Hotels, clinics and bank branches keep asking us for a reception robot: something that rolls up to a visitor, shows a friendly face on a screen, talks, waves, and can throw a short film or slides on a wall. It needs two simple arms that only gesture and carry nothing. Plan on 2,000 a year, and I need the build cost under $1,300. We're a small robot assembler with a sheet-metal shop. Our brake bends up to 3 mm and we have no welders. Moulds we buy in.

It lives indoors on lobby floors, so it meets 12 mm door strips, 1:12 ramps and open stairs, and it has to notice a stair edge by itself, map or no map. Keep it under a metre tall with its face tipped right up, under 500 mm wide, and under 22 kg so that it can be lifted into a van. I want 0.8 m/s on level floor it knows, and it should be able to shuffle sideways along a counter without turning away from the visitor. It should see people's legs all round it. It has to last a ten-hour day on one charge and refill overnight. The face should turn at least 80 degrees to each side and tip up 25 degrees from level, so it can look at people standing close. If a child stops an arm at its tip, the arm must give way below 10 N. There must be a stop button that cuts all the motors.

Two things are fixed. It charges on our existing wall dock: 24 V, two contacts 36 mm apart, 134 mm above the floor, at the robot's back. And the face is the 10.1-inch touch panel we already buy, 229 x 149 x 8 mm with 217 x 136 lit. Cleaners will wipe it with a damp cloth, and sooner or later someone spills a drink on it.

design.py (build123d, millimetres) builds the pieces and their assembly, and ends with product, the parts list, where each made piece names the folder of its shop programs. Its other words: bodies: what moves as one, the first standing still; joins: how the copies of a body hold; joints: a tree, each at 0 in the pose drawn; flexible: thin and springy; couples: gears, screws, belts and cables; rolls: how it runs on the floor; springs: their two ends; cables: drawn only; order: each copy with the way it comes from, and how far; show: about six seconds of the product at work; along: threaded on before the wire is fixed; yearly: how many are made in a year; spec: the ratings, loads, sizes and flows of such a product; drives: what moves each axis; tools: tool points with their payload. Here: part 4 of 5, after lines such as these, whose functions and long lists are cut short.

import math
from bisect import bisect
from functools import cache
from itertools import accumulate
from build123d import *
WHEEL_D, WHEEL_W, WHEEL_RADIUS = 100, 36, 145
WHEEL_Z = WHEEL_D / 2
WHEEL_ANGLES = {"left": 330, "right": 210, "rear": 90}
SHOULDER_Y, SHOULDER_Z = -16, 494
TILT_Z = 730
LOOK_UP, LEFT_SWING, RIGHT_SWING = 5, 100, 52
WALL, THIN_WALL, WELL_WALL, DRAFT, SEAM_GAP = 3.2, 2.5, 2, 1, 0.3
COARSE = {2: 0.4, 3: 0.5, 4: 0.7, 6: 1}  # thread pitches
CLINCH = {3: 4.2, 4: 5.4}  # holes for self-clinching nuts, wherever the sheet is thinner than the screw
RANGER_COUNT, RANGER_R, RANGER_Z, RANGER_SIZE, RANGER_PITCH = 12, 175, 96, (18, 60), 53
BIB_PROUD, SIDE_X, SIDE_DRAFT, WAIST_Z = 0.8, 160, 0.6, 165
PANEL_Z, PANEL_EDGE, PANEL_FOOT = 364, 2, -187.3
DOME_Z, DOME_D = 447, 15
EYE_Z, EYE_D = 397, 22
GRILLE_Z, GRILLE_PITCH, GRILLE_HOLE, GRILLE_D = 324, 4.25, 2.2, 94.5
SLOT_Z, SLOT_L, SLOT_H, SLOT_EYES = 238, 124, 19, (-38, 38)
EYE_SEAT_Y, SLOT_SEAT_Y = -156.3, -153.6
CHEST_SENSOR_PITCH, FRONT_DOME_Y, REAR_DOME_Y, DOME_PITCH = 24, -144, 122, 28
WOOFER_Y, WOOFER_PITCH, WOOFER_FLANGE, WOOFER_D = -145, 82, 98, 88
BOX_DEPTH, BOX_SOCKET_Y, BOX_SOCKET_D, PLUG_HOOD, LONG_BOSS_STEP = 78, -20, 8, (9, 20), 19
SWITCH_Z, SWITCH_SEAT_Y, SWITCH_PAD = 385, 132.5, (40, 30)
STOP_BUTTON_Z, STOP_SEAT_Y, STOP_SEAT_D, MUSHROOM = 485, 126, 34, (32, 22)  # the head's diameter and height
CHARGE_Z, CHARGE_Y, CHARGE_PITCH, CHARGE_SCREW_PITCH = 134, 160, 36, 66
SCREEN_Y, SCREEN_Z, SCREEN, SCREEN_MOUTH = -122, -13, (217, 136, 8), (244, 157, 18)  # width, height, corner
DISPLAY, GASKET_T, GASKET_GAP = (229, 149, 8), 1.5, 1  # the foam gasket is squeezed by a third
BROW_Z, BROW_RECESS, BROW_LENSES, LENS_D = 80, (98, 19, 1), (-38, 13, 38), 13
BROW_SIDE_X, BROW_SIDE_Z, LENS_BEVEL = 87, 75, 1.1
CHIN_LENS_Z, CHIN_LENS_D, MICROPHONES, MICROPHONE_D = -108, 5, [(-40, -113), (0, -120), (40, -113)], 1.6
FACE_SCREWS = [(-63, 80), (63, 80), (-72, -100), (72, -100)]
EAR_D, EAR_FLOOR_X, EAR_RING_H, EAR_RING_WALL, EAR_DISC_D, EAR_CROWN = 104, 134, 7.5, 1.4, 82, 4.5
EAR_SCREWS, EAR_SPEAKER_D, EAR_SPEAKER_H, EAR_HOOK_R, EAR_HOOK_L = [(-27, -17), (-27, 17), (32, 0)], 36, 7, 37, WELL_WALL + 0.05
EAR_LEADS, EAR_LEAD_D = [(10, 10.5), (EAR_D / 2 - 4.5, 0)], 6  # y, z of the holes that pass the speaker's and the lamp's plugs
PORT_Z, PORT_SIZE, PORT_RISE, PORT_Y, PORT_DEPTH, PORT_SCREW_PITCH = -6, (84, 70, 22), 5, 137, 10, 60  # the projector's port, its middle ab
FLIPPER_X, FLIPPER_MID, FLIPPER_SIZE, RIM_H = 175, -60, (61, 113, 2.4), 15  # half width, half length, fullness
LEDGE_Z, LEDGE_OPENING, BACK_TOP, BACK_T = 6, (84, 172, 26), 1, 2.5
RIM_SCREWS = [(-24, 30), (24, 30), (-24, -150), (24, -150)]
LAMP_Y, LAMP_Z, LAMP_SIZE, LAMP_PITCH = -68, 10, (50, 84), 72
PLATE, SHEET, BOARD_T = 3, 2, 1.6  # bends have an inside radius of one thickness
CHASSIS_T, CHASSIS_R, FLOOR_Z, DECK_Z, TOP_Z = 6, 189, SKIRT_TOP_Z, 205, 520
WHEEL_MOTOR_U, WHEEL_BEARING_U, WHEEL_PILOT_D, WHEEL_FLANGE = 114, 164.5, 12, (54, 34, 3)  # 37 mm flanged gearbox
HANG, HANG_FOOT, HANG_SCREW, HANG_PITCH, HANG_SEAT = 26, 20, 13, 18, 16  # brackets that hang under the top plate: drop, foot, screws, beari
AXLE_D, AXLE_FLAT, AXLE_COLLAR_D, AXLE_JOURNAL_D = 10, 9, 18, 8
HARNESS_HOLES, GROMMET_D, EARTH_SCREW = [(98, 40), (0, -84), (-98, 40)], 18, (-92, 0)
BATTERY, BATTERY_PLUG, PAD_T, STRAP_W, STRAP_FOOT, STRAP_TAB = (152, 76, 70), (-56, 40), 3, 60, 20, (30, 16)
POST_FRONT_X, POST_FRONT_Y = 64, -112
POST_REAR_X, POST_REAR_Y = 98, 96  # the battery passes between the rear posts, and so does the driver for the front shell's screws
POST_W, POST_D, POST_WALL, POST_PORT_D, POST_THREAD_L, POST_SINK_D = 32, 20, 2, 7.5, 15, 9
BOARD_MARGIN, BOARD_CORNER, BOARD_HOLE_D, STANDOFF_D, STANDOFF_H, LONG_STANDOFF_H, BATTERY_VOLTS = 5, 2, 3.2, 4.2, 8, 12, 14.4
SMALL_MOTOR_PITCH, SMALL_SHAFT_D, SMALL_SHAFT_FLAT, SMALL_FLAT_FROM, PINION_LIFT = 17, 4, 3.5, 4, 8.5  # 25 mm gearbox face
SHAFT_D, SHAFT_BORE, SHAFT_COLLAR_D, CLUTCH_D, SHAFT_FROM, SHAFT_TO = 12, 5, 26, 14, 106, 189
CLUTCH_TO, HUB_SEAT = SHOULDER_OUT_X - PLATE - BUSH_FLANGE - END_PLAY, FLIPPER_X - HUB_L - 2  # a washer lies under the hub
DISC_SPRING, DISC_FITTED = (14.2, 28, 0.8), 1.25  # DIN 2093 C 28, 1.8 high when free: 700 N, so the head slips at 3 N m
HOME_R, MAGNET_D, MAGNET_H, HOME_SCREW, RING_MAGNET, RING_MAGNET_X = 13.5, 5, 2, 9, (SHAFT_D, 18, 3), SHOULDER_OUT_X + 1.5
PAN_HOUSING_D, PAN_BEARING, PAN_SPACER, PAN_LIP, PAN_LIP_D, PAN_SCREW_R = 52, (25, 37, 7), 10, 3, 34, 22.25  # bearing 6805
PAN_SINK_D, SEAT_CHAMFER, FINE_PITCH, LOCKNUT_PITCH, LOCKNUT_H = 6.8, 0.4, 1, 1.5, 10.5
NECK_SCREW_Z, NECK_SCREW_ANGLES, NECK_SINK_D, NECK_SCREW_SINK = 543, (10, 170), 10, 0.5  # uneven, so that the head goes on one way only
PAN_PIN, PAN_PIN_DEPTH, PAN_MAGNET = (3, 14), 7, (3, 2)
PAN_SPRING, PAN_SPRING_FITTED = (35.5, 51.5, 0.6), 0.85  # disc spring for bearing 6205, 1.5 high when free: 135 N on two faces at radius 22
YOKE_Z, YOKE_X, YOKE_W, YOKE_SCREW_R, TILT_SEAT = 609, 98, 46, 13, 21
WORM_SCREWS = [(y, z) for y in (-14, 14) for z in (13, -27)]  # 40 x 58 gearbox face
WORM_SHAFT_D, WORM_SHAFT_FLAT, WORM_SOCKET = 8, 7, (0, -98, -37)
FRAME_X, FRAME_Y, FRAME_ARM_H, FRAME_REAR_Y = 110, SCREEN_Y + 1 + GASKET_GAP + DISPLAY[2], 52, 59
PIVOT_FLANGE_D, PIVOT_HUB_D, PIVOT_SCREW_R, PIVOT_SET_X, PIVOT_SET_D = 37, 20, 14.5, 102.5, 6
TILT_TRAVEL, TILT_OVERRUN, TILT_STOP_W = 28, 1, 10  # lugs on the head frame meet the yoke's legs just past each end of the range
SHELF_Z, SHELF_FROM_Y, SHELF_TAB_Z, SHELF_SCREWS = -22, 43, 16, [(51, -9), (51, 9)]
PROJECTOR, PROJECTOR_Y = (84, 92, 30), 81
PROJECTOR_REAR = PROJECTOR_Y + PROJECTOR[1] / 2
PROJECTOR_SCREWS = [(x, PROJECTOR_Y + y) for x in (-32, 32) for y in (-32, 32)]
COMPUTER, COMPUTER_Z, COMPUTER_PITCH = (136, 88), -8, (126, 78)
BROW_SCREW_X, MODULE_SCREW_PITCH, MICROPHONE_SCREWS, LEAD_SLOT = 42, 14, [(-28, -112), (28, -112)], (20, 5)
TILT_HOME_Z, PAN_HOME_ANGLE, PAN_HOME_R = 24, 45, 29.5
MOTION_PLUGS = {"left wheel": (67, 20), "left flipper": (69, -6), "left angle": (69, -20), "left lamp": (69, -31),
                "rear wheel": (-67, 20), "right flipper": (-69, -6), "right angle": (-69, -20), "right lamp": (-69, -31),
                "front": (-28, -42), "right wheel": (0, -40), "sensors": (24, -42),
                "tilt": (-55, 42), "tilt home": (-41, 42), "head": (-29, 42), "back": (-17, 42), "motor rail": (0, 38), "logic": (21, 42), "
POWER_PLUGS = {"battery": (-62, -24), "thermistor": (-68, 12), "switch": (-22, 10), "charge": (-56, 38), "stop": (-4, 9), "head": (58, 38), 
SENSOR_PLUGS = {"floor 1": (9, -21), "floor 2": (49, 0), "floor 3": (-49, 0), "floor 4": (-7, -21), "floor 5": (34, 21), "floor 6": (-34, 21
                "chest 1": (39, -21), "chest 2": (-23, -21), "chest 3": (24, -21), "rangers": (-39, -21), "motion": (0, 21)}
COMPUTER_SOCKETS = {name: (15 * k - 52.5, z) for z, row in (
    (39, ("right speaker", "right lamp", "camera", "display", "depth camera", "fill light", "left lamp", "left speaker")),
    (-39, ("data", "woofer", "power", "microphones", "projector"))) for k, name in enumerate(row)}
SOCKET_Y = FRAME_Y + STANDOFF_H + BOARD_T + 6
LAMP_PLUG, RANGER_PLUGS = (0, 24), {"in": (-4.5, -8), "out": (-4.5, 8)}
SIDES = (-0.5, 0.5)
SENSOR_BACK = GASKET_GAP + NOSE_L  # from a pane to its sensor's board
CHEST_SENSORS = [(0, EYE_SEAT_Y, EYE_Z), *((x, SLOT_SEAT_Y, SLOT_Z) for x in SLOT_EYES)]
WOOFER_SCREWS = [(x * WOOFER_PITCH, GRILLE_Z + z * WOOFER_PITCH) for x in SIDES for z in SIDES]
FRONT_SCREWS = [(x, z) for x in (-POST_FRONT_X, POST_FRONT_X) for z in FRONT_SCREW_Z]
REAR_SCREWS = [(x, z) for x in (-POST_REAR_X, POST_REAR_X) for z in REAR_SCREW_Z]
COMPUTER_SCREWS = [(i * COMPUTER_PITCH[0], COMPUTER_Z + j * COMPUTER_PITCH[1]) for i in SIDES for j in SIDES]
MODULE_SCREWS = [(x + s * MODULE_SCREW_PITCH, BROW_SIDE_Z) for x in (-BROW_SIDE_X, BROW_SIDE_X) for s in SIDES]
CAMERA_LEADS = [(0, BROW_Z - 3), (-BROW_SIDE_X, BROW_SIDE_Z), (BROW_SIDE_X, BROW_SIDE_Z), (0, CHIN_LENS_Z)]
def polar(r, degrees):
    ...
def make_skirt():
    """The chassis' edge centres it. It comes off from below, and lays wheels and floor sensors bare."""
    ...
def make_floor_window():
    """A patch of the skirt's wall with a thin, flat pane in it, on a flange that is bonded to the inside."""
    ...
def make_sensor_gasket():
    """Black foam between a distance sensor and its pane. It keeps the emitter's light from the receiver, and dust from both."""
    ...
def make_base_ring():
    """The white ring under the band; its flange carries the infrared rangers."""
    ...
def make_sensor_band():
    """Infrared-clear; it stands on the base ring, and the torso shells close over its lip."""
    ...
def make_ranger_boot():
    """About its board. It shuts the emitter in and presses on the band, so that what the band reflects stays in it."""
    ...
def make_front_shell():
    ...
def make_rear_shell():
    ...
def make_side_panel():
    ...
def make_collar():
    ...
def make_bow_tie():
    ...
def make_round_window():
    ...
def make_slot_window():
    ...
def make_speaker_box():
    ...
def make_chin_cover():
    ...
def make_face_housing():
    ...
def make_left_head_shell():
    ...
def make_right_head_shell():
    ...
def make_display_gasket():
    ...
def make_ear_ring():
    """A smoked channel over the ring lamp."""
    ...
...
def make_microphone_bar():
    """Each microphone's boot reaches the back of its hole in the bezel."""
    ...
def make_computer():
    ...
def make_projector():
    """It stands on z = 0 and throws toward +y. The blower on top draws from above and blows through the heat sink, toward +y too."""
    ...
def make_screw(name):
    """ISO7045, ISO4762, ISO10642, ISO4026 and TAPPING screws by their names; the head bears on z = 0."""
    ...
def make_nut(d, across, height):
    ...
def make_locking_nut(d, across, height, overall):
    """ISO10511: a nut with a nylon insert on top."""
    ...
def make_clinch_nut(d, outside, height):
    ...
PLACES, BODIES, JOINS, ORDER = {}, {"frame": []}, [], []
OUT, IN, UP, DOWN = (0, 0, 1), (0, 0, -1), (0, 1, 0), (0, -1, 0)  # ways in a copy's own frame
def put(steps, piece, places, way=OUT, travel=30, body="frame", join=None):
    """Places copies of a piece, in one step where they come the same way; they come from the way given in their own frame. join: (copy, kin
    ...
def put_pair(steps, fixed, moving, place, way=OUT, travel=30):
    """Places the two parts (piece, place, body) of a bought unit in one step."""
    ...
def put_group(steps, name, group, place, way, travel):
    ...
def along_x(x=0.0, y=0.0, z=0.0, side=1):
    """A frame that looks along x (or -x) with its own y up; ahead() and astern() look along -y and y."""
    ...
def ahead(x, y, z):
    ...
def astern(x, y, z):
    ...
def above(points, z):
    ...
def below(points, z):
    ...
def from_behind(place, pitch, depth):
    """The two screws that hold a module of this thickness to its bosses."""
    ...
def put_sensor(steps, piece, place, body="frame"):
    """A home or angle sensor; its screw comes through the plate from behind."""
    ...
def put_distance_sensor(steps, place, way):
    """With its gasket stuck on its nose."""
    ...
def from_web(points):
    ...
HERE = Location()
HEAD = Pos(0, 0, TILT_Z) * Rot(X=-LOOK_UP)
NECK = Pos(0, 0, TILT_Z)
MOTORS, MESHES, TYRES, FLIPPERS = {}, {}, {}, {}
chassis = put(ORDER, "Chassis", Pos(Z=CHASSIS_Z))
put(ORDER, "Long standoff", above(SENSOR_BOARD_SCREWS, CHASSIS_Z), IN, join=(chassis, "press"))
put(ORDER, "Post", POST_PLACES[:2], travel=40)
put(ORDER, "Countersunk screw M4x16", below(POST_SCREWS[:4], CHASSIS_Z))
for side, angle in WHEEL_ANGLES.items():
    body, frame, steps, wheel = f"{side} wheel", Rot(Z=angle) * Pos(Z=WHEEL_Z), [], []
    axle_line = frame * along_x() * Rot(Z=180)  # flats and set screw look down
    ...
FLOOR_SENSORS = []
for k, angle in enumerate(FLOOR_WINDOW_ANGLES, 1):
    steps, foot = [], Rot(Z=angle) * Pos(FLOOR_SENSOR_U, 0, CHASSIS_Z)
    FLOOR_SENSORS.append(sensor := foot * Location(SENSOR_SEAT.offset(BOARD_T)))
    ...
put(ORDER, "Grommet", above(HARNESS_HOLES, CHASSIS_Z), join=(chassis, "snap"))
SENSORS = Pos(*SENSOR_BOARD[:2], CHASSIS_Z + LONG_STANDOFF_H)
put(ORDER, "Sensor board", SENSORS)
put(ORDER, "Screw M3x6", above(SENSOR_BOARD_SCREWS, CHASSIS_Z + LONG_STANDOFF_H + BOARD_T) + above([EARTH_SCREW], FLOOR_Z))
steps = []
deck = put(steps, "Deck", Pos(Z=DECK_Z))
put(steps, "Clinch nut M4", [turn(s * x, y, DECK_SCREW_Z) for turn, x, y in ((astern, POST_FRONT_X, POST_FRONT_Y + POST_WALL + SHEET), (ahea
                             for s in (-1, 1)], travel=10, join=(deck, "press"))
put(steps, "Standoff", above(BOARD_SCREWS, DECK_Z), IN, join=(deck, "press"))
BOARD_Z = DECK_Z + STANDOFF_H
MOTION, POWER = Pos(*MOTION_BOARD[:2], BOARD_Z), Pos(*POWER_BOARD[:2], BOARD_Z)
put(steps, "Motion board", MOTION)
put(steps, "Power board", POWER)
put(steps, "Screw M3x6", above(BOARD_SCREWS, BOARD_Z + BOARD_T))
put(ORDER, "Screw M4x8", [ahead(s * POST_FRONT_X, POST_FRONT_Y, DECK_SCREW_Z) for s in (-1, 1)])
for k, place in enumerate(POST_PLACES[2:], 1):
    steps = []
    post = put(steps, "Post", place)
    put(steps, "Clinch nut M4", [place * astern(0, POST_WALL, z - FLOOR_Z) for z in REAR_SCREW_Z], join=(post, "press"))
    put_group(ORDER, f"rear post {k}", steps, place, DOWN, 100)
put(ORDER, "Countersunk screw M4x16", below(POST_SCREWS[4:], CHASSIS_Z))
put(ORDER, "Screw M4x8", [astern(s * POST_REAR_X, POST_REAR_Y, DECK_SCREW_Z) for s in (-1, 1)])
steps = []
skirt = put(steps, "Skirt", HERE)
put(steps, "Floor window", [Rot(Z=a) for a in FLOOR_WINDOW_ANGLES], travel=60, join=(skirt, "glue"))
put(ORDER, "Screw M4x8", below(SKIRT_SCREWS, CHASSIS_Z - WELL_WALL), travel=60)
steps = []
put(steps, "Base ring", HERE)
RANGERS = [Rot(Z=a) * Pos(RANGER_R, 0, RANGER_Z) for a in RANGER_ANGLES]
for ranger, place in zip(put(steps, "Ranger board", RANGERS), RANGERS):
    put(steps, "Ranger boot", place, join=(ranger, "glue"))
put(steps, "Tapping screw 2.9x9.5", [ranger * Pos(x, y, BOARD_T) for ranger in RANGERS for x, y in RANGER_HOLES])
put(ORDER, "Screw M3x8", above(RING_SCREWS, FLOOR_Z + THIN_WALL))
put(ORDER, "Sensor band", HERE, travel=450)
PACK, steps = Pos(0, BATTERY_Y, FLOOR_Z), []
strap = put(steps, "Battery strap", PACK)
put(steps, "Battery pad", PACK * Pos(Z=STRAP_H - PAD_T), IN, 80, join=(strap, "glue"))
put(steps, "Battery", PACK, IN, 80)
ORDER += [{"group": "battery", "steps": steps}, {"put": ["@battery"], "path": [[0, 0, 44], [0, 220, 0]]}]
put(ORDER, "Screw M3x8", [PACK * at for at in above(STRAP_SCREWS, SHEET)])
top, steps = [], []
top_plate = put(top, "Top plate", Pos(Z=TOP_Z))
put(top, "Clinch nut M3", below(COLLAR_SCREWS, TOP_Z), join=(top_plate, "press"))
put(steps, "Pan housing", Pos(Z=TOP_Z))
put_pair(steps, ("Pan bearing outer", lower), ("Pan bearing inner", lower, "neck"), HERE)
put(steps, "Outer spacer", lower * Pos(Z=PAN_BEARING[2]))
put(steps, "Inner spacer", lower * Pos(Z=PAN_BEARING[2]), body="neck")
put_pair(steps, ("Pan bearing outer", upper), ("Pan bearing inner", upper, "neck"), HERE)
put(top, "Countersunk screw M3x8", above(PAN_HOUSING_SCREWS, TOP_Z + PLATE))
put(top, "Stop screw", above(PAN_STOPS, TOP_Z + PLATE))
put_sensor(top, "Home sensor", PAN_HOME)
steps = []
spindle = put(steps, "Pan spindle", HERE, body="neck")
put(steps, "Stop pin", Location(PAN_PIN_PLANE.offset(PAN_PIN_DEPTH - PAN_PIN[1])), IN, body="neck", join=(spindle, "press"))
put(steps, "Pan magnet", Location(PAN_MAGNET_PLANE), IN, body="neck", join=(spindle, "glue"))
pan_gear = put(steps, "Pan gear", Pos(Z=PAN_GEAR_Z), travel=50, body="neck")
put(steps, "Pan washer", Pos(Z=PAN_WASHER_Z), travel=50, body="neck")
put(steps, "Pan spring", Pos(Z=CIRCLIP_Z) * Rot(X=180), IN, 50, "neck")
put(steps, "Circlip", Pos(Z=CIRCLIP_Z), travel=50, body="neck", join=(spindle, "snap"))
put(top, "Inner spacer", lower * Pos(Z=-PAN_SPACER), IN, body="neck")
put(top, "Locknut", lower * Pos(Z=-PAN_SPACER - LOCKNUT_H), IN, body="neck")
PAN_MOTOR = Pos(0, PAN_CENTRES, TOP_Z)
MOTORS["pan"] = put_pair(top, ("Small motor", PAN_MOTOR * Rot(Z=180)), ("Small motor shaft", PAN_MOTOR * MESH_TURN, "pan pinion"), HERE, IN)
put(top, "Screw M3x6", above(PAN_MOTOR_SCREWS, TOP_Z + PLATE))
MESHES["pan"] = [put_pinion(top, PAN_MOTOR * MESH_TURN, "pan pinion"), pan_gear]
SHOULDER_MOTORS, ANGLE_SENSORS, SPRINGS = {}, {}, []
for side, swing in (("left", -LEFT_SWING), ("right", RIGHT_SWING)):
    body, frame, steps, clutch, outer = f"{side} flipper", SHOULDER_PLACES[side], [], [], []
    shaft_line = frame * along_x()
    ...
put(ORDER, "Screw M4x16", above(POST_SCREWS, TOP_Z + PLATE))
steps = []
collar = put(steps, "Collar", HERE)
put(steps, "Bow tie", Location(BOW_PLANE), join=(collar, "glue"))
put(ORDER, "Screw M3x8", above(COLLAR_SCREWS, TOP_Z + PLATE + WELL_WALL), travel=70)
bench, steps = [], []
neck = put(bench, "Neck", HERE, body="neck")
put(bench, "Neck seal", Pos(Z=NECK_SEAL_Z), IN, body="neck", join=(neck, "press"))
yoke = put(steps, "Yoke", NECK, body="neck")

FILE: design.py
seat = NECK * along_x(-YOKE_X)
tilt_bearing = put_pair(steps, ("Tilt bearing outer", seat, "neck"), ("Tilt bearing inner", seat, "head"), seat, IN)
JOINS.append([tilt_bearing[0], yoke, "press"])
WORM = NECK * along_x(YOKE_X - PLATE)
TILT_HOME = NECK * along_x(YOKE_X, 0, TILT_HOME_Z, -1)
put_sensor(steps, "Home sensor", TILT_HOME, "neck")
MOTORS["tilt"] = put_pair(steps, ("Worm motor", WORM, "neck"), ("Worm motor shaft", HEAD * along_x(YOKE_X - PLATE), "head"), WORM, IN)
put(steps, "Screw M4x10", [WORM * Pos(x, y, PLATE) for x, y in WORM_SCREWS], body="neck")
put_group(bench, "yoke", steps, HERE, OUT, 40)
put(bench, "Screw M4x10", above(YOKE_SCREWS, YOKE_Z + PLATE), body="neck")
put(bench, "Cable bush", Pos(Z=YOKE_Z + PLATE), body="neck", join=(yoke, "press"))

# ---- the head
steps, face_steps, shelf_steps = [], [], []
head_frame = put(steps, "Head frame", HEAD, body="head")
put(steps, "Standoff", [HEAD * astern(x, FRAME_Y, z) for x, z in COMPUTER_SCREWS], IN, body="head", join=(head_frame, "press"))
put(steps, "Clinch nut M3", [HEAD * along_x(SHEET - FRAME_X, y, z, side) for side, screws in ((1, PIVOT_SCREWS), (-1, CLUTCH_SCREWS)) for y, z in screws + EAR_SCREWS],
    body="head", join=(head_frame, "press"))
put(steps, "Magnet", HEAD * along_x(SHEET - FRAME_X, 0, TILT_HOME_Z - 1), body="head", join=(head_frame, "glue"))
put(steps, "Depth camera", HEAD * ahead(0, FRAME_Y, BROW_Z), body="head")
put(steps, "Camera", HEAD * ahead(-BROW_SIDE_X, FRAME_Y, BROW_SIDE_Z), body="head")
put(steps, "Fill light", HEAD * ahead(BROW_SIDE_X, FRAME_Y, BROW_SIDE_Z), body="head")
put(steps, "Microphone bar", HEAD * ahead(0, FRAME_Y, CHIN_LENS_Z), body="head")
put(steps, "Screw M3x6", from_web([(-BROW_SCREW_X, BROW_Z), (BROW_SCREW_X, BROW_Z), *MICROPHONE_SCREWS, *MODULE_SCREWS]), body="head")
face = put(face_steps, "Face housing", HEAD, body="head")
put(face_steps, "Chin cover", HEAD, UP, 90, "head", (face, "glue"))
gasket = put(face_steps, "Display gasket", HEAD * ahead(0, FRAME_Y - DISPLAY[2], SCREEN_Z), IN, 160, "head", (face, "glue"))
put(face_steps, "Display", HEAD * ahead(0, FRAME_Y, SCREEN_Z), IN, 160, "head", (gasket, "glue"))
put_group(steps, "face", face_steps, HEAD, DOWN, 150)
put(steps, "Tapping screw 2.9x9.5", from_web(FACE_SCREWS), body="head")
put(steps, "Computer", HEAD * astern(0, FRAME_Y + STANDOFF_H, COMPUTER_Z), body="head")
put(steps, "Screw M3x6", [HEAD * astern(x, FRAME_Y + STANDOFF_H + BOARD_T, z) for x, z in COMPUTER_SCREWS], body="head")
shelf = put(shelf_steps, "Projector shelf", HEAD, body="head")
put(shelf_steps, "Clinch nut M3", [HEAD * along_x(2 * SHEET - FRAME_X, y, z, side) for side in (1, -1) for y, z in SHELF_SCREWS], body="head", join=(shelf, "press"))
put(shelf_steps, "Projector", HEAD * Pos(0, PROJECTOR_Y, SHELF_Z + SHEET), body="head")
put(shelf_steps, "Screw M3x6", [HEAD * at for at in below(PROJECTOR_SCREWS, SHELF_Z)], body="head")
put_group(steps, "projector", shelf_steps, HEAD, UP, 60)
put(steps, "Screw M3x6", [HEAD * along_x(FRAME_X, y, z, side) for side in (1, -1) for y, z in SHELF_SCREWS], body="head")
bench += [{"group": "head", "steps": steps}, {"put": ["@head"], "path": [[0, -14, 10], [0, -14, 220]]}]
put(bench, "Tilt pivot", HEAD * along_x(side=-1), body="head", join=(tilt_bearing[1], "press"))
put(bench, "Screw M3x8", [HEAD * along_x(FRAME_X + PLATE, y, z, -1) for y, z in PIVOT_SCREWS], body="head")
steps, line, seat = [], HEAD * along_x(), FRAME_X + 2 * SHEET
for piece, z in (("Tilt hub", 0), ("Clutch plate", FRAME_X), ("Clutch washer", FRAME_X + SHEET), ("Disc spring", seat)):
    put(steps, piece, line * Pos(Z=z), body="head")
put(steps, "Disc spring", line * Pos(Z=seat + 2 * DISC_FITTED) * Rot(X=180), IN, body="head")
put(steps, "Nut M14", line * Pos(Z=seat + 2 * DISC_FITTED), body="head")
put_group(bench, "tilt clutch", steps, line, OUT, 40)
put(bench, "Screw M3x6", [HEAD * along_x(FRAME_X + SHEET, y, z) for y, z in CLUTCH_SCREWS], body="head")
put(bench, "Set screw M6", HEAD * Pos(PIVOT_SET_X, 0, WORM_SHAFT_FLAT - WORM_SHAFT_D / 2 + 8), body="head")
for side, piece in ((1, "Left head shell"), (-1, "Right head shell")):
    ear, steps = HEAD * along_x(EAR_FLOOR_X, side=side), []
    shell = put(steps, piece, HEAD, body="head")
    for part, z in (("Ear speaker", -EAR_SPEAKER_H), ("Ear lamp", 0), ("Ear ring", 0)):
        put(steps, part, ear * Pos(Z=z), body="head", join=(shell, "glue"))
    put_group(bench, piece.lower(), steps, ear, OUT, 160)  # the ear's leads are plugged in before the shell closes
    put(bench, "Screw M3x6", [HEAD * along_x(FRAME_X + WELL_WALL, y, z, side) for y, z in EAR_SCREWS], travel=50, body="head")
    put(bench, "Ear disc", ear, body="head", join=(shell, "snap"))
put(bench, "Projector cover", HEAD * astern(0, PORT_Y, PORT_Z), body="head")
put(bench, "Screw M3x8", [HEAD * astern(s * PORT_SCREW_PITCH, PROJECTOR_REAR + WELL_WALL, PORT_Z) for s in SIDES], travel=40, body="head")
put_group(ORDER, "head and neck", bench, HERE, OUT, 100)
put(ORDER, "Countersunk screw M4x10", [Location(plane.offset(NECK_SCREW_SINK)) * Rot(X=180) for plane in NECK_SCREW_PLANES], body="neck")

# ---- front shell with the chest's sensors and speaker
steps = []
front_shell = put(steps, "Front shell", HERE)
put(steps, "Round window", ahead(0, EYE_SEAT_Y, EYE_Z), join=(front_shell, "glue"))
put(steps, "Slot window", ahead(0, SLOT_SEAT_Y, SLOT_Z), join=(front_shell, "glue"))
CHEST = [ahead(x, y + SENSOR_BACK, z) * Rot(Z=180 * (z > GRILLE_Z)) for x, y, z in CHEST_SENSORS]
DOMES = [ahead(0, FRONT_DOME_Y, DOME_Z), astern(0, REAR_DOME_Y, DOME_Z)]
for sensor in CHEST:
    put_distance_sensor(steps, sensor, IN)
put(steps, "Presence sensor", DOMES[0], IN)
put(steps, "Tapping screw 2.2x6.5", [at for sensor in CHEST for at in from_behind(sensor, CHEST_SENSOR_PITCH, BOARD_T)] + from_behind(DOMES[0], DOME_PITCH, BOARD_T))
WOOFER = astern(0, WOOFER_Y, GRILLE_Z)
put(steps, "Woofer", WOOFER)
WOOFER_SOCKET, box_steps = WOOFER * Pos(0, BOX_SOCKET_Y, THIN_WALL + BOX_DEPTH), []
put(box_steps, "Speaker box", WOOFER * Pos(Z=THIN_WALL))
woofer_socket = put(box_steps, "Woofer socket", WOOFER_SOCKET)
put(box_steps, "Nut M8", WOOFER_SOCKET * Pos(Z=-THIN_WALL) * Rot(X=180), travel=90)
put_group(steps, "speaker box", box_steps, WOOFER, OUT, 60)
put(steps, "Tapping screw 3.5x13", [astern(x, WOOFER_Y + 2 * THIN_WALL, z) for x, z in WOOFER_SCREWS])
put_group(ORDER, "chest", steps, HERE, DOWN, 200)
put(ORDER, "Tapping screw 3.5x32", [astern(x, POST_FRONT_Y + POST_WALL, z) for x, z in FRONT_SCREWS], travel=60)
put(ORDER, "Woofer plug", WOOFER_SOCKET * Pos(Z=2), join=(woofer_socket, "press"))  # on the lead from the neck; a hand reaches it from behind

# ---- rear shell with the switches and the charging contacts, and the side panels
steps = []
rear_shell = put(steps, "Rear shell", HERE)
put(steps, "Presence sensor", DOMES[1], IN)
put(steps, "Tapping screw 2.2x6.5", from_behind(DOMES[1], DOME_PITCH, BOARD_T))
SWITCH, STOP, CHARGER = astern(0, SWITCH_SEAT_Y, SWITCH_Z), astern(0, STOP_SEAT_Y, STOP_BUTTON_Z), astern(0, CHARGE_Y, CHARGE_Z)
put(steps, "Power switch", SWITCH, join=(rear_shell, "snap"))
put(steps, "Stop button", STOP, travel=40)
put(steps, "Nut M16", STOP * Pos(Z=-WELL_WALL - 8), IN, 40)
put(steps, "Charging contacts", CHARGER, IN)
put(steps, "Tapping screw 2.9x9.5", from_behind(CHARGER, CHARGE_SCREW_PITCH, 3))
put_group(ORDER, "back", steps, HERE, UP, 200)
put(ORDER, "Screw M4x8", [astern(x, POST_REAR_Y + WELL_WALL, z) for x, z in REAR_SCREWS], travel=60)
for side in (1, -1):
    panel = put(ORDER, "Side panel", Pos(side * SIDE_X, 0, PANEL_Z) * Rot(Z=-side * SIDE_DRAFT) * along_x(y=SHOULDER_Y, side=side), travel=50)
    JOINS += [[panel, front_shell, "snap"], [panel, rear_shell, "snap"]]

# ---- flippers
for side, place in FLIPPERS.items():
    body, steps = f"{side} flipper", []
    sleeve = put(steps, "Hub sleeve", place, body=body)
    put(steps, "Flipper back", place, IN, body=body, join=(sleeve, "overmould"))
    rim = put(steps, "Flipper rim", place, body=body)
    put(steps, "Tapping screw 2.2x6.5", [place * Pos(x, y, LEDGE_Z + WELL_WALL) for x, y in RIM_SCREWS], body=body)
    put(steps, "Lamp board", place * Pos(0, LAMP_Y, LAMP_Z), body=body)
    put(steps, "Tapping screw 2.9x9.5", [place * Pos(x, LAMP_Y + y, LAMP_Z + BOARD_T) for x, y in LAMP_HOLES], body=body)
    put(steps, "Flipper tip", place, body=body, join=(rim, "glue"))
    put(ORDER, "Hub washer", place * Pos(Z=HUB_SEAT - FLIPPER_X), travel=50, body=body)
    put_group(ORDER, body, steps, place, OUT, 50)
    put(ORDER, "Hub washer", place, body=body)
    put(ORDER, "Locking nut M10", place * Pos(Z=2), body=body)  # 5 N m, against a hand on the flipper
    put(ORDER, "Flipper cover", place, body=body, join=(rim, "snap"))


def lead(d, *legs, finish="black rubber"):
    """A cable from corner to corner, each bent at a radius of 3.3 diameters; a leg is (body, frame, corners)."""
    corners = [(body, (frame * Pos(*p)).position) for body, frame, points in legs for p in points]
    ways = [(b - a).normalized() for (_, a), (_, b) in zip(corners, corners[1:])]
    through = [(*corners[0], ways[0])]
    for (body, p), before, after in zip(corners[1:], ways, ways[1:]):
        back = 3.3 * d * math.tan(math.radians(before.get_angle(after) / 2))
        through += [(body, p - before * back, before), (body, p + after * back, after)]
    through.append((*corners[-1], ways[-1]))
    return {"d": d, "finish": finish, "through": [[body, [round(v, 2) for v in p], [round(v, 3) for v in way]] for body, p, way in through]}


def fixed(*corners, at=HERE):
    return "frame", at, corners

def plug(board, name, rise):
    """Straight up from a plug of the motion, the power or the sensor board."""
    x, y = (MOTION_PLUGS if board is MOTION else POWER_PLUGS if board is POWER else SENSOR_PLUGS)[name]
    return fixed((x, y, BOARD_T), (x, y, rise), at=board)


def into(leg):
    return *leg[:2], leg[2][::-1]


def up_post(x, y, lane, start, end):
    """Up the channel of a post, in one of three lanes, and out of its mouth."""
    inside_y, outside_y = (y - math.copysign(POST_D + more, y) for more in (-4, 10))
    return fixed((x + 7 * lane, inside_y, start), (x + 7 * lane, inside_y, end - 20), (x + 7 * lane, outside_y, end))


def up_neck(lane, start, end):
    """Up the spindle's bore, in one of five lanes; it twists there as the head pans."""
    x, y = polar(4.6, 72 * lane)
    return fixed((x, y, start)), ("neck", HERE, [(x, y, end)])


def over_tilt(lane, socket):
    """Along the tilt axis, where it twists as the head nods, and on to a socket of the computer."""
    return ("neck", NECK, [(7 * lane - 24, 0, 5 * lane)]), ("head", HEAD, [(8 * lane - 66, 0, 5 * lane)]), into(from_computer(socket, 26))


def from_computer(socket, rise, dz=0.0):
    x, z = COMPUTER_SOCKETS[socket]
    return "head", HEAD, [(x, y, COMPUTER_Z + z + dz) for y in (SOCKET_Y, SOCKET_Y + rise)]


def behind(sensor, socket=(-8, BOARD_T + 3), clear=12):
    """Out of the socket on a sensor's back."""
    return fixed((0, socket[0], -socket[1]), (0, socket[0], -socket[1] - clear), at=sensor)


def from_ranger(ranger, name, rise=14):
    return fixed((*RANGER_PLUGS[name], BOARD_T), (*RANGER_PLUGS[name], rise), at=ranger)


def from_pack(dx, reach):
    return fixed(*((BATTERY_PLUG[0] + dx, BATTERY[1] / 2 + 7 + y, BATTERY_PLUG[1]) for y in (0, reach)), at=PACK)


DOME_SOCKET, RED = (-7, BOARD_T + 5), "#b02018 plastic"
POWER_EARTH, FIRST_RANGER = (POWER_PLUGS["battery"][0], POWER_PLUGS["battery"][1] - 4), 8
CABLES = [
    lead(5, from_pack(4, 19), fixed((-52, 128, 150), (-52, 119, 190), (-52, 119, BOARD_Z + 56)), into(plug(POWER, "battery", 56)), finish=RED),
    lead(2, from_pack(-6, 9), fixed((-68, 116, BOARD_Z + 30)), into(plug(POWER, "thermistor", 30))),
    lead(2, fixed((*POWER_EARTH, BOARD_T), (*POWER_EARTH, 26), at=POWER), fixed((*EARTH_SCREW, BOARD_Z + 26), (*EARTH_SCREW, FLOOR_Z + 2.4)), finish="#2c8a3c plastic"),
    lead(5, plug(POWER, "motor rail", 38), into(plug(MOTION, "motor rail", 38)), finish=RED),
    lead(4, plug(POWER, "logic", 30), into(plug(MOTION, "logic", 30)), finish=RED),
    lead(4, fixed((0, 0, -9), (0, 0, -42), (0, 120, -42), at=CHARGER), into(plug(POWER, "charge", 41)), finish=RED),
    lead(4, fixed((0, 0, -17.1), (0, 0, -45), at=SWITCH), into(plug(POWER, "switch", 60)), finish=RED),
    lead(3, fixed((0, 0, -30), (0, 0, -42), at=STOP), fixed((22, 84, 470), (22, 84, 400)), into(plug(POWER, "stop", 60))),
    lead(3, plug(SENSORS, "motion", 55), fixed((24, -108, 170), (24, -108, BOARD_Z + 18)), into(plug(MOTION, "sensors", 18))),
    lead(2, plug(SENSORS, "chest 1", 30), fixed((42, -127, 135), (55, -127, 160), (55, -127, 385)), into(behind(CHEST[0]))),
    *(lead(2, plug(SENSORS, f"chest {k + 1}", 40), fixed((x, -120, 155), (x, -120, 200)), into(behind(CHEST[k], clear=19))) for k, x in enumerate(SLOT_EYES, 1)),
    lead(2, plug(MOTION, "front", 30), fixed((-55, -127, 262), (-55, -127, 420)), into(behind(DOMES[0], DOME_SOCKET))),
    lead(2, plug(MOTION, "back", 85), fixed((-10, 70, 400)), into(behind(DOMES[1], DOME_SOCKET, 18))),
    lead(3, plug(SENSORS, "rangers", 27), fixed((-36, -120, 112)), into(from_ranger(RANGERS[FIRST_RANGER], "in", 16))),
    *(lead(3, from_ranger(RANGERS[k - 1], "out"), into(from_ranger(RANGERS[k], "in"))) for k in range(RANGER_COUNT) if k != FIRST_RANGER),
    lead(4, plug(MOTION, "pan", 50), up_post(POST_REAR_X, POST_REAR_Y, -1, 300, 455), fixed((0, -32, -58), (0, -15, -58), at=PAN_MOTOR * Rot(Z=180))),
    lead(2, plug(MOTION, "pan home", 66), up_post(POST_REAR_X, POST_REAR_Y, 0, 320, 485), fixed((26, 76, 500), (26, 76, 532), (34, 54, 532)),
         fixed((26, 0, 1.5), (14, 0, 1.5), at=PAN_HOME)),
    lead(4, plug(MOTION, "tilt", 50), up_post(-POST_REAR_X, POST_REAR_Y, 1, 300, 395), *up_neck(0, 425, TILT_Z + WORM_SOCKET[1]), ("neck", WORM, [WORM_SOCKET])),
    lead(2, plug(MOTION, "tilt home", 66), up_post(-POST_REAR_X, POST_REAR_Y, 0, 320, 415), *up_neck(3, 445, 640), ("neck", TILT_HOME, [(34, 0, -24), (34, 0, 1.5), (14, 0, 1.5)])),
    lead(3, plug(MOTION, "head", 82), up_post(-POST_REAR_X, POST_REAR_Y, -1, 340, 430), *up_neck(2, 455, 665), *over_tilt(-1, "data")),
    lead(4, plug(POWER, "head", 50), fixed((60, 60, 285), (105, 55, 305)), up_post(POST_REAR_X, POST_REAR_Y, 1, 335, 405), *up_neck(1, 435, 680), *over_tilt(1, "power"), finish=RED),
    *(lead(1.4, fixed((dx, BOX_SOCKET_Y, 42), at=WOOFER), fixed((dx, 0, -13), at=WOOFER_SOCKET), finish=colour) for dx, colour in ((2, RED), (-2, "black rubber"))),
    lead(3, fixed((0, 0, 2 + PLUG_HOOD[1]), (0, 0, 22 + PLUG_HOOD[1]), at=WOOFER_SOCKET), *up_neck(4, 400, 672), *over_tilt(0, "woofer")),
    lead(3, ("head", HEAD, [(-8, FRAME_Y, 54), (-8, FRAME_Y + 34, 54)]), into(from_computer("display", 18))),
    *(lead(3, ("head", HEAD, [(x, FRAME_Y, z), (x, FRAME_Y + 44, z)]), into(from_computer(name, 28)))
      for (x, z), name in zip(CAMERA_LEADS, ("depth camera", "camera", "fill light", "microphones"))),
    lead(4, ("head", HEAD * Pos(0, PROJECTOR_Y - PROJECTOR[1] / 2, SHELF_Z + SHEET + 16), [(0, -6, 0), (0, -40, 0)]), into(from_computer("projector", 30))),
]
for (side, angle), (x, y), top in zip(WHEEL_ANGLES.items(), HARNESS_HOLES, ([(98, 40, 250)], [(0, -84, 150), (0, -120, 190), (0, -120, 250)], [(-98, 40, 250)])):
    socket = fixed((WHEEL_MOTOR_U - 90, 7, 16), (WHEEL_MOTOR_U - 90, 26, 16), at=Rot(Z=angle) * Pos(Z=WHEEL_Z))
    CABLES.append(lead(5, socket, fixed((x, y, 50), *top), into(plug(MOTION, f"{side} wheel", 37))))
for k, (sensor, hole, dx) in enumerate(zip(FLOOR_SENSORS, (1, 0, 2, 1, 0, 2), (3.5, 3.5, -3.5, -3.5, -3.5, 3.5)), 1):  # beside the wheels' cables in the grommets
    x, y = HARNESS_HOLES[hole][0] + dx, HARNESS_HOLES[hole][1] - math.copysign(2, HARNESS_HOLES[hole][1])
    CABLES.append(lead(2, behind(sensor, clear=10), fixed((x, y, 60), (x, y, 105)), into(plug(SENSORS, f"floor {k}", 20))))
for side, s in (("left", 1), ("right", -1)):
    CABLES += [
        lead(4, plug(MOTION, f"{side} flipper", 70), up_post(s * POST_FRONT_X, POST_FRONT_Y, -s, 330, 460), fixed((0, -35, -58), (0, -15, -58), at=SHOULDER_MOTORS[side])),
        lead(2, plug(MOTION, f"{side} angle", 55), up_post(s * POST_FRONT_X, POST_FRONT_Y, s, 305, 425), fixed((26, 45, -12), (26, 0, 1.5), (14, 0, 1.5), at=ANGLE_SENSORS[side])),
        # the lamp's end has a JST SH plug, 3 x 2.8 mm, which passes the shaft's bore
        lead(2.4, plug(MOTION, f"{side} lamp", 40), up_post(s * POST_FRONT_X, POST_FRONT_Y, 0, 285, 445), fixed((s * 86, SHOULDER_Y, 466), (s * 86, SHOULDER_Y, SHOULDER_Z)),
             (f"{side} flipper", FLIPPERS[side], [(0, 0, 25), (0, LAMP_Y + LAMP_PLUG[1], 25), (0, LAMP_Y + LAMP_PLUG[1], LAMP_Z + BOARD_T)])),
        *(lead(1.4, ("head", HEAD, [(s * x, y, z + dz), (s * (FRAME_X + 8.5 + dz), y, z + dz), (s * (FRAME_X + 8.5 + dz), y, top + dz), (s * 85, y - 20, top + dz)]),
               into(from_computer(f"{side} {name}", 40, dz)), finish=colour)
          for name, x, (y, z), top in zip(("speaker", "lamp"), (EAR_FLOOR_X - EAR_SPEAKER_H, EAR_FLOOR_X), EAR_LEADS, (42, 50))
          for dz, colour in ((0.8, RED), (-0.8, "black rubber"))),
    ]


def placed(piece, shape):
    return [place * shape for place in PLACES[piece]]


if __name__ == "__main__":
    assembly = Compound(children=[
        *placed("Skirt", make_skirt()),  # Skirt
        *placed("Floor window", make_floor_window()),  # Floor window
        *placed("Base ring", make_base_ring()),  # Base ring
        *placed("Sensor band", make_sensor_band()),  # Sensor band
        *placed("Ranger boot", make_ranger_boot()),  # Ranger boot
        *placed("Front shell", make_front_shell()),  # Front shell
        *placed("Rear shell", make_rear_shell()),  # Rear shell
        *placed("Side panel", make_side_panel()),  # Side panel
        *placed("Collar", make_collar()),  # Collar
        *placed("Bow tie", make_bow_tie()),  # Bow tie
        *placed("Round window", make_round_window()),  # Round window
        *placed("Slot window", make_slot_window()),  # Slot window
        *placed("Speaker box", make_speaker_box()),  # Speaker box
        *placed("Face housing", make_face_housing()),  # Face housing
        *placed("Chin cover", make_chin_cover()),  # Chin cover
        *placed("Left head shell", make_left_head_shell()),  # Left head shell
        *placed("Right head shell", make_right_head_shell()),  # Right head shell
        *placed("Ear ring", make_ear_ring()),  # Ear ring
        *placed("Ear disc", make_ear_disc()),  # Ear disc
        *placed("Projector cover", make_projector_cover()),  # Projector cover
        *placed("Flipper back", make_flipper_back()),  # Flipper back
        *placed("Flipper rim", make_flipper_rim()),  # Flipper rim
        *placed("Flipper cover", make_flipper_cover()),  # Flipper cover
        *placed("Flipper tip", make_flipper_tip()),  # Flipper tip
        *placed("Hub sleeve", make_hub_sleeve()),  # Hub sleeve
        *placed("Pinion", make_pinion()),  # Pinion
        *placed("Shoulder gear", make_shoulder_gear()),  # Shoulder gear
        *placed("Pan gear", make_pan_gear()),  # Pan gear
        *placed("Chassis", make_chassis()),  # Chassis
        *placed("Motor bracket", make_motor_bracket()),  # Motor bracket
        *placed("Bearing bracket", make_bearing_bracket()),  # Bearing bracket
        *placed("Sensor bracket", make_sensor_bracket()),  # Sensor bracket
        *placed("Battery strap", make_battery_strap()),  # Battery strap
        *placed("Post", make_post()),  # Post
        *placed("Deck", make_deck()),  # Deck
        *placed("Top plate", make_top_plate()),  # Top plate
        *placed("Shoulder bracket", make_shoulder_bracket()),  # Shoulder bracket
        *placed("Head frame", make_head_frame()),  # Head frame
        *placed("Projector shelf", make_projector_shelf()),  # Projector shelf
        *placed("Yoke", make_yoke()),  # Yoke
        *placed("Clutch washer", make_clutch_washer()),  # Clutch washer
        *placed("Pan washer", make_pan_washer()),  # Pan washer
        *placed("Clutch plate", make_clutch_plate()),  # Clutch plate
        *placed("Clutch spring", make_clutch_spring()),  # Clutch spring
        *placed("Battery pad", make_battery_pad()),  # Battery pad
        *placed("Display gasket", make_display_gasket()),  # Display gasket
        *placed("Sensor gasket", make_sensor_gasket()),  # Sensor gasket
        *placed("Wheel axle", make_wheel_axle()),  # Wheel axle
        *placed("Shoulder shaft", make_shoulder_shaft()),  # Shoulder shaft
        *placed("Tilt pivot", make_tilt_pivot()),  # Tilt pivot
        *placed("Tilt hub", make_tilt_hub()),  # Tilt hub
        *placed("Pan spindle", make_pan_spindle()),  # Pan spindle
        *placed("Neck", make_neck()),  # Neck
        *placed("Pan housing", make_pan_housing()),  # Pan housing
        *placed("Inner spacer", make_inner_spacer()),  # Inner spacer
        *placed("Outer spacer", make_outer_spacer()),  # Outer spacer
        *placed("Motion board", make_motion_board()),  # Motion board
        *placed("Power board", make_power_board()),  # Power board
        *placed("Sensor board", make_sensor_board()),  # Sensor board
        *placed("Lamp board", make_lamp_board()),  # Lamp board
        *placed("Ranger board", make_ranger_board()),  # Ranger board
        *placed("Omni wheel", make_omni_wheel()),  # Omni wheel
        *placed("Wheel motor", make_wheel_motor()),  # Wheel motor
        *placed("Wheel motor shaft", make_wheel_motor_shaft()),  # Wheel motor shaft
        *placed("Small motor", make_small_motor()),  # Small motor
        *placed("Small motor shaft", make_small_motor_shaft()),  # Small motor shaft
        *placed("Worm motor", make_worm_motor()),  # Worm motor
        *placed("Worm motor shaft", make_worm_motor_shaft()),  # Worm motor shaft
        *placed("Wheel bearing outer", make_flanged_outer((AXLE_JOURNAL_D, HANG_SEAT, 5))),  # Wheel bearing outer
        *placed("Wheel bearing inner", make_flanged_inner((AXLE_JOURNAL_D, HANG_SEAT, 5))),  # Wheel bearing inner
        *placed("Tilt bearing outer", make_flanged_outer((12, TILT_SEAT, 5))),  # Tilt bearing outer
        *placed("Tilt bearing inner", make_flanged_inner((12, TILT_SEAT, 5))),  # Tilt bearing inner
        *placed("Pan bearing outer", make_pan_bearing_outer()),  # Pan bearing outer
        *placed("Pan bearing inner", make_pan_bearing_inner()),  # Pan bearing inner
        *placed("Bush", make_bush()),  # Bush
        *placed("Locknut", make_locknut()),  # Locknut
        *placed("Battery", make_battery()),  # Battery
        *placed("Grommet", make_grommet(GROMMET_D, 12, CHASSIS_T)),  # Grommet
        *placed("Woofer socket", make_panel_socket()),  # Woofer socket
        *placed("Woofer plug", make_barrel_plug()),  # Woofer plug
        *placed("Neck seal", make_neck_seal()),  # Neck seal
        *placed("Disc spring", make_disc_spring(DISC_SPRING, DISC_FITTED)),  # Disc spring
        *placed("Pan spring", make_disc_spring(PAN_SPRING, PAN_SPRING_FITTED)),  # Pan spring
        *placed("Circlip", make_circlip()),  # Circlip
        *placed("Stop pin", make_spring_pin(*PAN_PIN)),  # Stop pin
        *placed("Cable bush", make_cable_bush()),  # Cable bush
        *placed("Home sensor", make_home_sensor()),  # Home sensor
        *placed("Angle sensor", make_home_sensor()),  # Angle sensor
        *placed("Distance sensor", make_distance_sensor()),  # Distance sensor
        *placed("Presence sensor", make_presence_sensor()),  # Presence sensor
        *placed("Woofer", make_woofer()),  # Woofer
        *placed("Ear speaker", make_ear_speaker()),  # Ear speaker
        *placed("Ear lamp", make_ear_lamp()),  # Ear lamp
        *placed("Power switch", make_rocker_switch()),  # Power switch
        *placed("Stop button", make_stop_button()),  # Stop button
        *placed("Charging contacts", make_charge_contacts()),  # Charging contacts
        *placed("Display", make_display()),  # Display
        *placed("Depth camera", make_depth_camera()),  # Depth camera
        *placed("Camera", make_brow_module()),  # Camera
        *placed("Fill light", make_brow_module()),  # Fill light
        *placed("Microphone bar", make_microphone_bar()),  # Microphone bar
        *placed("Computer", make_computer()),  # Computer
        *placed("Projector", make_projector()),  # Projector

        *placed("Screw M2x4", make_screw("ISO7045 M2x4")),  # Screw M2x4
        *placed("Screw M3x6", make_screw("ISO7045 M3x6")),  # Screw M3x6
        *placed("Screw M3x8", make_screw("ISO7045 M3x8")),  # Screw M3x8
        *placed("Screw M4x8", make_screw("ISO7045 M4x8")),  # Screw M4x8
        *placed("Screw M4x10", make_screw("ISO7045 M4x10")),  # Screw M4x10
        *placed("Screw M4x16", make_screw("ISO7045 M4x16")),  # Screw M4x16
        *placed("Tapping screw 2.2x6.5", make_screw("TAPPING 2.2x6.5")),  # Tapping screw 2.2x6.5
        *placed("Tapping screw 2.9x9.5", make_screw("TAPPING 2.9x9.5")),  # Tapping screw 2.9x9.5
        *placed("Tapping screw 3.5x13", make_screw("TAPPING 3.5x13")),  # Tapping screw 3.5x13
        *placed("Tapping screw 3.5x32", make_screw("TAPPING 3.5x32")),  # Tapping screw 3.5x32
        *placed("Nut M14", make_nut(14, 21, 7)),  # Nut M14
        *placed("Nut M16", make_nut(16, 24, 8)),  # Nut M16
        *placed("Locking nut M10", make_locking_nut(10, 16, 8.4, 11.4)),  # Locking nut M10
        *placed("Nut M6", make_nut(6, 10, 3)),  # Nut M6
        *placed("Nut M8", make_nut(8, 13, 4)),  # Nut M8
        *placed("Clinch nut M3", make_clinch_nut(3, 6.3, 1.5)),  # Clinch nut M3
        *placed("Clinch nut M4", make_clinch_nut(4, 7.9, 2)),  # Clinch nut M4
        *placed("Set screw M3", make_screw("ISO4026 M3x3")),  # Set screw M3
        *placed("Set screw M4", make_screw("ISO4026 M4x6")),  # Set screw M4
        *placed("Set screw M6", make_screw("ISO4026 M6x8")),  # Set screw M6
        *placed("Flipper stop screw", make_screw("ISO4762 M6x8")),  # Flipper stop screw
        *placed("Hub washer", ring(10.5, 20, 2)),  # Hub washer
        *placed("Stop screw", make_screw("ISO4762 M4x6")),  # Stop screw
        *placed("Countersunk screw M3x8", make_screw("ISO10642 M3x8")),  # Countersunk screw M3x8
        *placed("Countersunk screw M4x10", make_screw("ISO10642 M4x10")),  # Countersunk screw M4x10
        *placed("Countersunk screw M4x16", make_screw("ISO10642 M4x16")),  # Countersunk screw M4x16
        *placed("Standoff", ring(3, STANDOFF_D, STANDOFF_H)),  # Standoff
        *placed("Long standoff", ring(3, STANDOFF_D, LONG_STANDOFF_H)),  # Long standoff
        *placed("Magnet", rod(MAGNET_D, 0, MAGNET_H)),  # Magnet
        *placed("Pan magnet", rod(PAN_MAGNET[0], 0, PAN_MAGNET[1])),  # Pan magnet
        *placed("Ring magnet", ring(*RING_MAGNET)),  # Ring magnet
    ])


def made(folder, material, finish):
    return {"folder": folder, "material": material, "finish": finish}


def bought(name, finish, material, grams, *threads):
    return {"bought": name, "finish": finish, "material": material, "grams": grams, **({"threads": [t for group in threads for t in group]} if threads else {})}


def tapped_holes(d, points, start, end):
    return [{"male": False, "d": d, "pitch": COARSE[d], "from": [x, y, start], "to": [x, y, end]} for x, y in points]


def fine_thread(d, pitch, start, end, male=True):
    return [{"male": male, "d": d, "pitch": pitch, "from": [0, 0, start], "to": [0, 0, end]}]


def hinge(name, on, moves, at, axis, travel=None):
    return {"name": name, "type": "hinge", "on": on, "moves": moves, "at": list(at), "axis": list(axis), **({"range": list(travel)} if travel else {})}


WHITE, SILVER, BLACK, ZINC = "#eceef4 plastic", "#b4b6ba paint", "#101012 plastic", "zinc steel"
STEEL, TURNING_STEEL, ALUMINIUM, ALUMINIUM_SHEET = "steel DC01", "free-cutting steel 11SMnPb30", "aluminium 6061-T6", "aluminium 5052-H32"
WHEEL_MOTOR = "37 mm flange-mounted DC gear motor 12 V 30 W, 30:1, 200 rpm, 1.2 N m, with Hall encoder"
SMALL_MOTOR = "25 mm DC gear motor 12 V 4 W, 100:1, 45 rpm, 0.4 N m, long 4 mm flatted shaft, with Hall encoder"
WORM_MOTOR = "self-locking DC worm gear motor 40 x 58, 12 V 10 W, 505:1, 8 rpm, 3 N m, 8 mm flatted shaft in two ball bearings, with Hall encoder"
WHEEL_BEARING, TILT_BEARING = "flanged ball bearing F688ZZ 8 x 16 x 5", "flanged ball bearing F6801ZZ 12 x 21 x 5"
PAN_RANGE, TILT_RANGE, FLIPPER_RANGE = (-90, 90), (-LOOK_UP, TILT_TRAVEL - LOOK_UP), (-60, 210)  # tilt from level upward; flippers forward from hanging
PROJECTOR_LENS_Z = PORT_Z - SHELF_Z - SHEET

product = {
    "name": "Reception robot",
    "yearly": 2000,
    "pieces": {
        "Skirt": made("skirt", "ABS", SILVER),
        "Floor window": made("floor_window", "PC", BLACK),
        "Base ring": made("base_ring", "ABS", WHITE),
        "Sensor band": made("sensor_band", "PC", BLACK),
        "Ranger boot": made("ranger_boot", "rubber EPDM", "black rubber"),
        "Front shell": made("front_shell", "ABS", WHITE),
        "Rear shell": made("rear_shell", "ABS", WHITE),
        "Side panel": made("side_panel", "ABS", SILVER),
        "Collar": made("collar", "ABS", SILVER),
        "Bow tie": made("bow_tie", "ABS", WHITE),
        "Round window": made("round_window", "acrylic", BLACK),
        "Slot window": made("slot_window", "acrylic", BLACK),
        "Speaker box": made("speaker_box", "ABS", BLACK),
        "Face housing": made("face_housing", "ABS", SILVER),
        "Chin cover": made("chin_cover", "ABS", SILVER),
        "Left head shell": made("left_head_shell", "ABS", WHITE),
        "Right head shell": made("right_head_shell", "ABS", WHITE),
        "Ear ring": made("ear_ring", "PC", "#85858a plastic"),
        "Ear disc": made("ear_disc", "ABS", SILVER),
        "Projector cover": made("projector_cover", "ABS", BLACK),
        "Flipper back": made("flipper_back", "ABS", WHITE),
        "Flipper rim": made("flipper_rim", "ABS", BLACK),
        "Flipper cover": made("flipper_cover", "PC", "#e6e8f0 plastic"),
        "Flipper tip": made("flipper_tip", "ABS", "#9a9893 paint"),
        "Hub sleeve": made("hub_sleeve", "sintered steel", "steel"),
        "Pinion": made("pinion", "sintered steel", "steel"),
        "Shoulder gear": made("shoulder_gear", "acetal (POM)", "#f4f4f0 plastic"),
        "Pan gear": made("pan_gear", "acetal (POM)", "#f4f4f0 plastic"),
        **{name: made(name.lower().replace(" ", "_"), STEEL, ZINC) for name in (
            "Bearing bracket", "Sensor bracket", "Battery strap", "Shoulder bracket", "Clutch washer", "Pan washer")},
        **{name: made(name.lower().replace(" ", "_"), "mild steel S235", ZINC) for name in ("Chassis", "Motor bracket", "Yoke")},
        **{name: made(name.lower().replace(" ", "_"), ALUMINIUM_SHEET, "aluminium") for name in ("Deck", "Top plate", "Head frame", "Projector shelf")},
        "Post": made("post", "aluminium 6063-T6", "aluminium"),
        "Clutch plate": made("clutch_plate", "phosphor bronze", "bronze"),
        "Clutch spring": made("clutch_spring", "spring steel", "steel"),
        "Battery pad": made("battery_pad", "foam", "black rubber"),
        "Display gasket": made("display_gasket", "foam", "black rubber"),
        "Sensor gasket": made("sensor_gasket", "foam", "black rubber"),
        "Wheel axle": made("wheel_axle", TURNING_STEEL, "blackened steel") | {"threads": fine_thread(AXLE_D, FINE_PITCH, *AXLE_THREAD)},
        "Shoulder shaft": made("shoulder_shaft", TURNING_STEEL, "blackened steel")
        | {"threads": fine_thread(CLUTCH_D, FINE_PITCH, *CLUTCH_THREAD) + fine_thread(AXLE_D, FINE_PITCH, *HUB_THREAD)},
        "Tilt pivot": made("tilt_pivot", TURNING_STEEL, "blackened steel"),
        "Tilt hub": made("tilt_hub", TURNING_STEEL, "blackened steel") | {"threads": fine_thread(CLUTCH_D, FINE_PITCH, *TILT_HUB_THREAD)},
        "Pan spindle": made("pan_spindle", ALUMINIUM, "aluminium") | {"threads": fine_thread(PAN_BEARING[0], LOCKNUT_PITCH, *SPINDLE_THREAD)},
        **{name: made(name.lower().replace(" ", "_"), ALUMINIUM, "aluminium") for name in ("Neck", "Pan housing", "Inner spacer", "Outer spacer")},
        **{name: made(name.lower().replace(" ", "_"), "FR4", "green plastic") for name in ("Motion board", "Power board", "Sensor board", "Lamp board", "Ranger board")},
        "Omni wheel": bought("double-row omni wheel 100 x 36, 10 mm flatted bore, 20 kg", "black rubber", "PA6", 290),
        "Wheel motor": bought(WHEEL_MOTOR, "steel", "steel", 430),
        "Wheel motor shaft": bought(WHEEL_MOTOR, "steel", "steel", 5),
        "Small motor": bought(SMALL_MOTOR, "steel", "steel", 105, tapped_holes(3, [(s * SMALL_MOTOR_PITCH, 0) for s in SIDES], 0, -5)),
        "Small motor shaft": bought(SMALL_MOTOR, "steel", "steel", 2),
        "Worm motor": bought(WORM_MOTOR, "zinc", "zinc", 360, tapped_holes(4, WORM_SCREWS, 0, -8)),
        "Worm motor shaft": bought(WORM_MOTOR, "steel", "steel", 10),
        "Wheel bearing outer": bought(WHEEL_BEARING, "steel", "steel", 3),
        "Wheel bearing inner": bought(WHEEL_BEARING, "steel", "steel", 1.5),
        "Tilt bearing outer": bought(TILT_BEARING, "steel", "steel", 4.5),
        "Tilt bearing inner": bought(TILT_BEARING, "steel", "steel", 2.5),
        "Pan bearing outer": {"bought": "BEARING 6805"},
        "Pan bearing inner": {"bought": "BEARING 6805"},
        "Bush": bought("flanged acetal bush 12 x 16 x 5", "#f4f4f0 plastic", "acetal (POM)", 1),
        "Locknut": bought("self-locking slotted nut GUK 5, M25 x 1.5", "steel", "steel", 45, fine_thread(PAN_BEARING[0], LOCKNUT_PITCH, 0, LOCKNUT_H, male=False)),
        "Battery": bought("lithium-ion battery pack 14.4 V 20 Ah, 4S8P 18650, with protection board and thermistor", "#2456a8 plastic", "PVC", 1650),
        "Grommet": bought("rubber grommet for an 18 mm hole in 6 mm plate", "black rubber", "rubber", 2),
        "Woofer socket": {"bought": "JACK 5.5x2.1"},
        "Woofer plug": bought("two-pole barrel plug 5.5 x 2.1, 5 A, with moulded hood", BLACK, "PVC", 4),
        "Neck seal": bought("V-ring seal for a 38 mm shaft, NBR", "black rubber", "rubber", 3),
        "Disc spring": bought("disc spring DIN 2093 C 28, 28 x 14.2 x 0.8", "blackened steel", "spring steel", 2.9),
        "Pan spring": bought("disc spring for ball bearing 6205, 51.5 x 35.5 x 0.6", "blackened steel", "spring steel", 5.2),
        "Circlip": bought("circlip DIN 471 35 x 1.5", "blackened steel", "spring steel", 4) | {"flexible": True},
        "Stop pin": bought("slotted spring pin ISO 8752 3 x 14", "blackened steel", "spring steel", 0.5),
        "Cable bush": bought("push-in cable grommet for a 16 mm hole, 14 mm bore", "black rubber", "TPE", 0.4),
        "Home sensor": bought("Hall switch module 5 V, 3 mT, with M3 insert", BLACK, "PBT-GF30", 1, tapped_holes(3, [(HOME_SCREW, 0)], 0, 3)),
        "Angle sensor": bought("off-axis absolute magnetic angle sensor module 5 V, analogue output, with M3 insert", BLACK, "PBT-GF30", 1, tapped_holes(3, [(HOME_SCREW, 0)], 0, 3)),
        "Ring magnet": bought("neodymium ring magnet 18 x 12 x 3, magnetised across its diameter", "steel", "steel", 3.2),
        "Distance sensor": bought("infrared time-of-flight ranging module 5 V, I2C, 100 readings a second, 6 degree beam, in a two-lens housing", BLACK, "ABS", 3),
        "Presence sensor": bought("passive infrared module 5 V with 15 mm dome", "#8c9098 plastic", "HDPE", 5),
        "Woofer": bought("loudspeaker 3.5 inch 4 ohm 15 W", BLACK, "steel", 420),
        "Ear speaker": bought("loudspeaker 36 mm 4 ohm 3 W", BLACK, "steel", 14),
        "Ear lamp": bought("LED ring 100 mm 12 V 1 W", "white plastic", "FR4", 8),
        "Power switch": {"bought": "SWITCH rocker"},
        "Stop button": bought("emergency stop button 16 mm, 32 mm mushroom head, twist to release, normally closed, 3 A, 10 N to press", "#c0281e plastic", "PA6", 28, fine_thread(16, 1, -12, 0)),
        "Charging contacts": bought("sprung two-pole charging contact 24 V 5 A", "brass", "brass", 24),
        "Display": bought("10.1-inch touch display 1280 x 800, 5 V 3 W", "#f0d3e2 plastic", "glass", 300),
        "Depth camera": bought("structured-light depth camera 5 V 2 W", BLACK, "ABS", 45, tapped_holes(3, [(-BROW_SCREW_X, 0), (BROW_SCREW_X, 0)], 0, 6)),
        "Camera": bought("camera module 8 megapixel 5 V", BLACK, "ABS", 6, tapped_holes(3, [(s * MODULE_SCREW_PITCH, 0) for s in SIDES], 0, 6)),
        "Fill light": bought("LED fill light module 5 V 1 W", "#b9ac96 plastic", "PC", 5, tapped_holes(3, [(s * MODULE_SCREW_PITCH, 0) for s in SIDES], 0, 6)),
        "Microphone bar": bought("microphone array with camera, USB 5 V", BLACK, "ABS", 18, tapped_holes(3, [(x, z - CHIN_LENS_Z) for x, z in MICROPHONE_SCREWS], 0, 6)),
        "Computer": bought("Android single-board computer 12 V 6 W with heat sink, amplifiers and wireless", "#1c5c38 plastic", "FR4", 140),
        "Projector": bought("laser projector module 720p 12 V 15 W with heat sink and blower fan, 1.5 l/s", "#303034 plastic", "aluminium", 380,
                            tapped_holes(3, [(x, y - PROJECTOR_Y) for x, y in PROJECTOR_SCREWS], 0, 6),
                            [{"male": False, "d": 3, "pitch": 0.5, "from": [s * PORT_SCREW_PITCH, PROJECTOR[1] / 2, PROJECTOR_LENS_Z],
                              "to": [s * PORT_SCREW_PITCH, PROJECTOR[1] / 2 - 8, PROJECTOR_LENS_Z]} for s in SIDES]),
        **{f"Screw {size}": {"bought": f"ISO7045 {size}"} for size in ("M2x4", "M3x6", "M3x8", "M4x8", "M4x10", "M4x16")},
        **{f"Tapping screw {size}": {"bought": f"TAPPING {size}"} for size in ("2.2x6.5", "2.9x9.5", "3.5x13", "3.5x32")},
        **{f"Nut M{d}": {"bought": f"ISO4035 M{d}x1"} for d in (8, 14, 16)},
        "Locking nut M10": {"bought": "ISO10511 M10x1"},
        "Nut M6": {"bought": "ISO4035 M6"},
        **{f"Clinch nut M{d}": {"bought": f"CLINCH M{d}"} for d in CLINCH},
        "Set screw M3": {"bought": "ISO4026 M3x3"},
        "Set screw M4": {"bought": "ISO4026 M4x6"},
        "Set screw M6": {"bought": "ISO4026 M6x8"},
        "Flipper stop screw": {"bought": "ISO4762 M6x8"},
        "Hub washer": {"bought": "ISO7089 M10"},
        "Stop screw": {"bought": "ISO4762 M4x6"},
        **{f"Countersunk screw {size}": {"bought": f"ISO10642 {size}"} for size in ("M3x8", "M4x10", "M4x16")},
        "Standoff": {"bought": f"STANDOFF M3x{STANDOFF_H}"},
        "Long standoff": {"bought": f"STANDOFF M3x{LONG_STANDOFF_H}"},
        "Magnet": {"bought": f"MAGNET {MAGNET_D}x{MAGNET_H}"},
        "Pan magnet": {"bought": f"MAGNET {PAN_MAGNET[0]}x{PAN_MAGNET[1]}"},
    },
    "bodies": BODIES,
    # Machine screws, set screws and the clutches' nuts come with a locking patch on the thread, which the sizes' names leave out
    "joins": JOINS,
    "springs": SPRINGS,
    # A flipper more than 145 degrees up can meet the corner of the panned head. The controller keeps them apart by the angle sensors,
    # which read the shafts themselves, whether the clutches have slipped or not; each range is listed whole
    "joints": [
        *(hinge(f"{side} wheel", "frame", f"{side} wheel", (*polar(WHEEL_RADIUS, a), WHEEL_Z), (*polar(1, a), 0)) for side, a in WHEEL_ANGLES.items()),
        hinge("pan", "frame", "neck", (0, 0, TOP_Z), (0, 0, 1), PAN_RANGE),
        hinge("tilt", "neck", "head", (0, 0, TILT_Z), (-1, 0, 0), TILT_RANGE),
        *(hinge(f"{side} flipper", "frame", f"{side} flipper", FLIPPERS[side].position, (-1, 0, 0), [v - swing for v in FLIPPER_RANGE])
          for side, swing in (("left", LEFT_SWING), ("right", RIGHT_SWING))),
        hinge("pan pinion", "frame", "pan pinion", PAN_MOTOR.position, (0, 0, 1)),
        *(hinge(f"{side} pinion", "frame", f"{side} pinion", motor.position, (-1, 0, 0)) for side, motor in SHOULDER_MOTORS.items()),
    ],
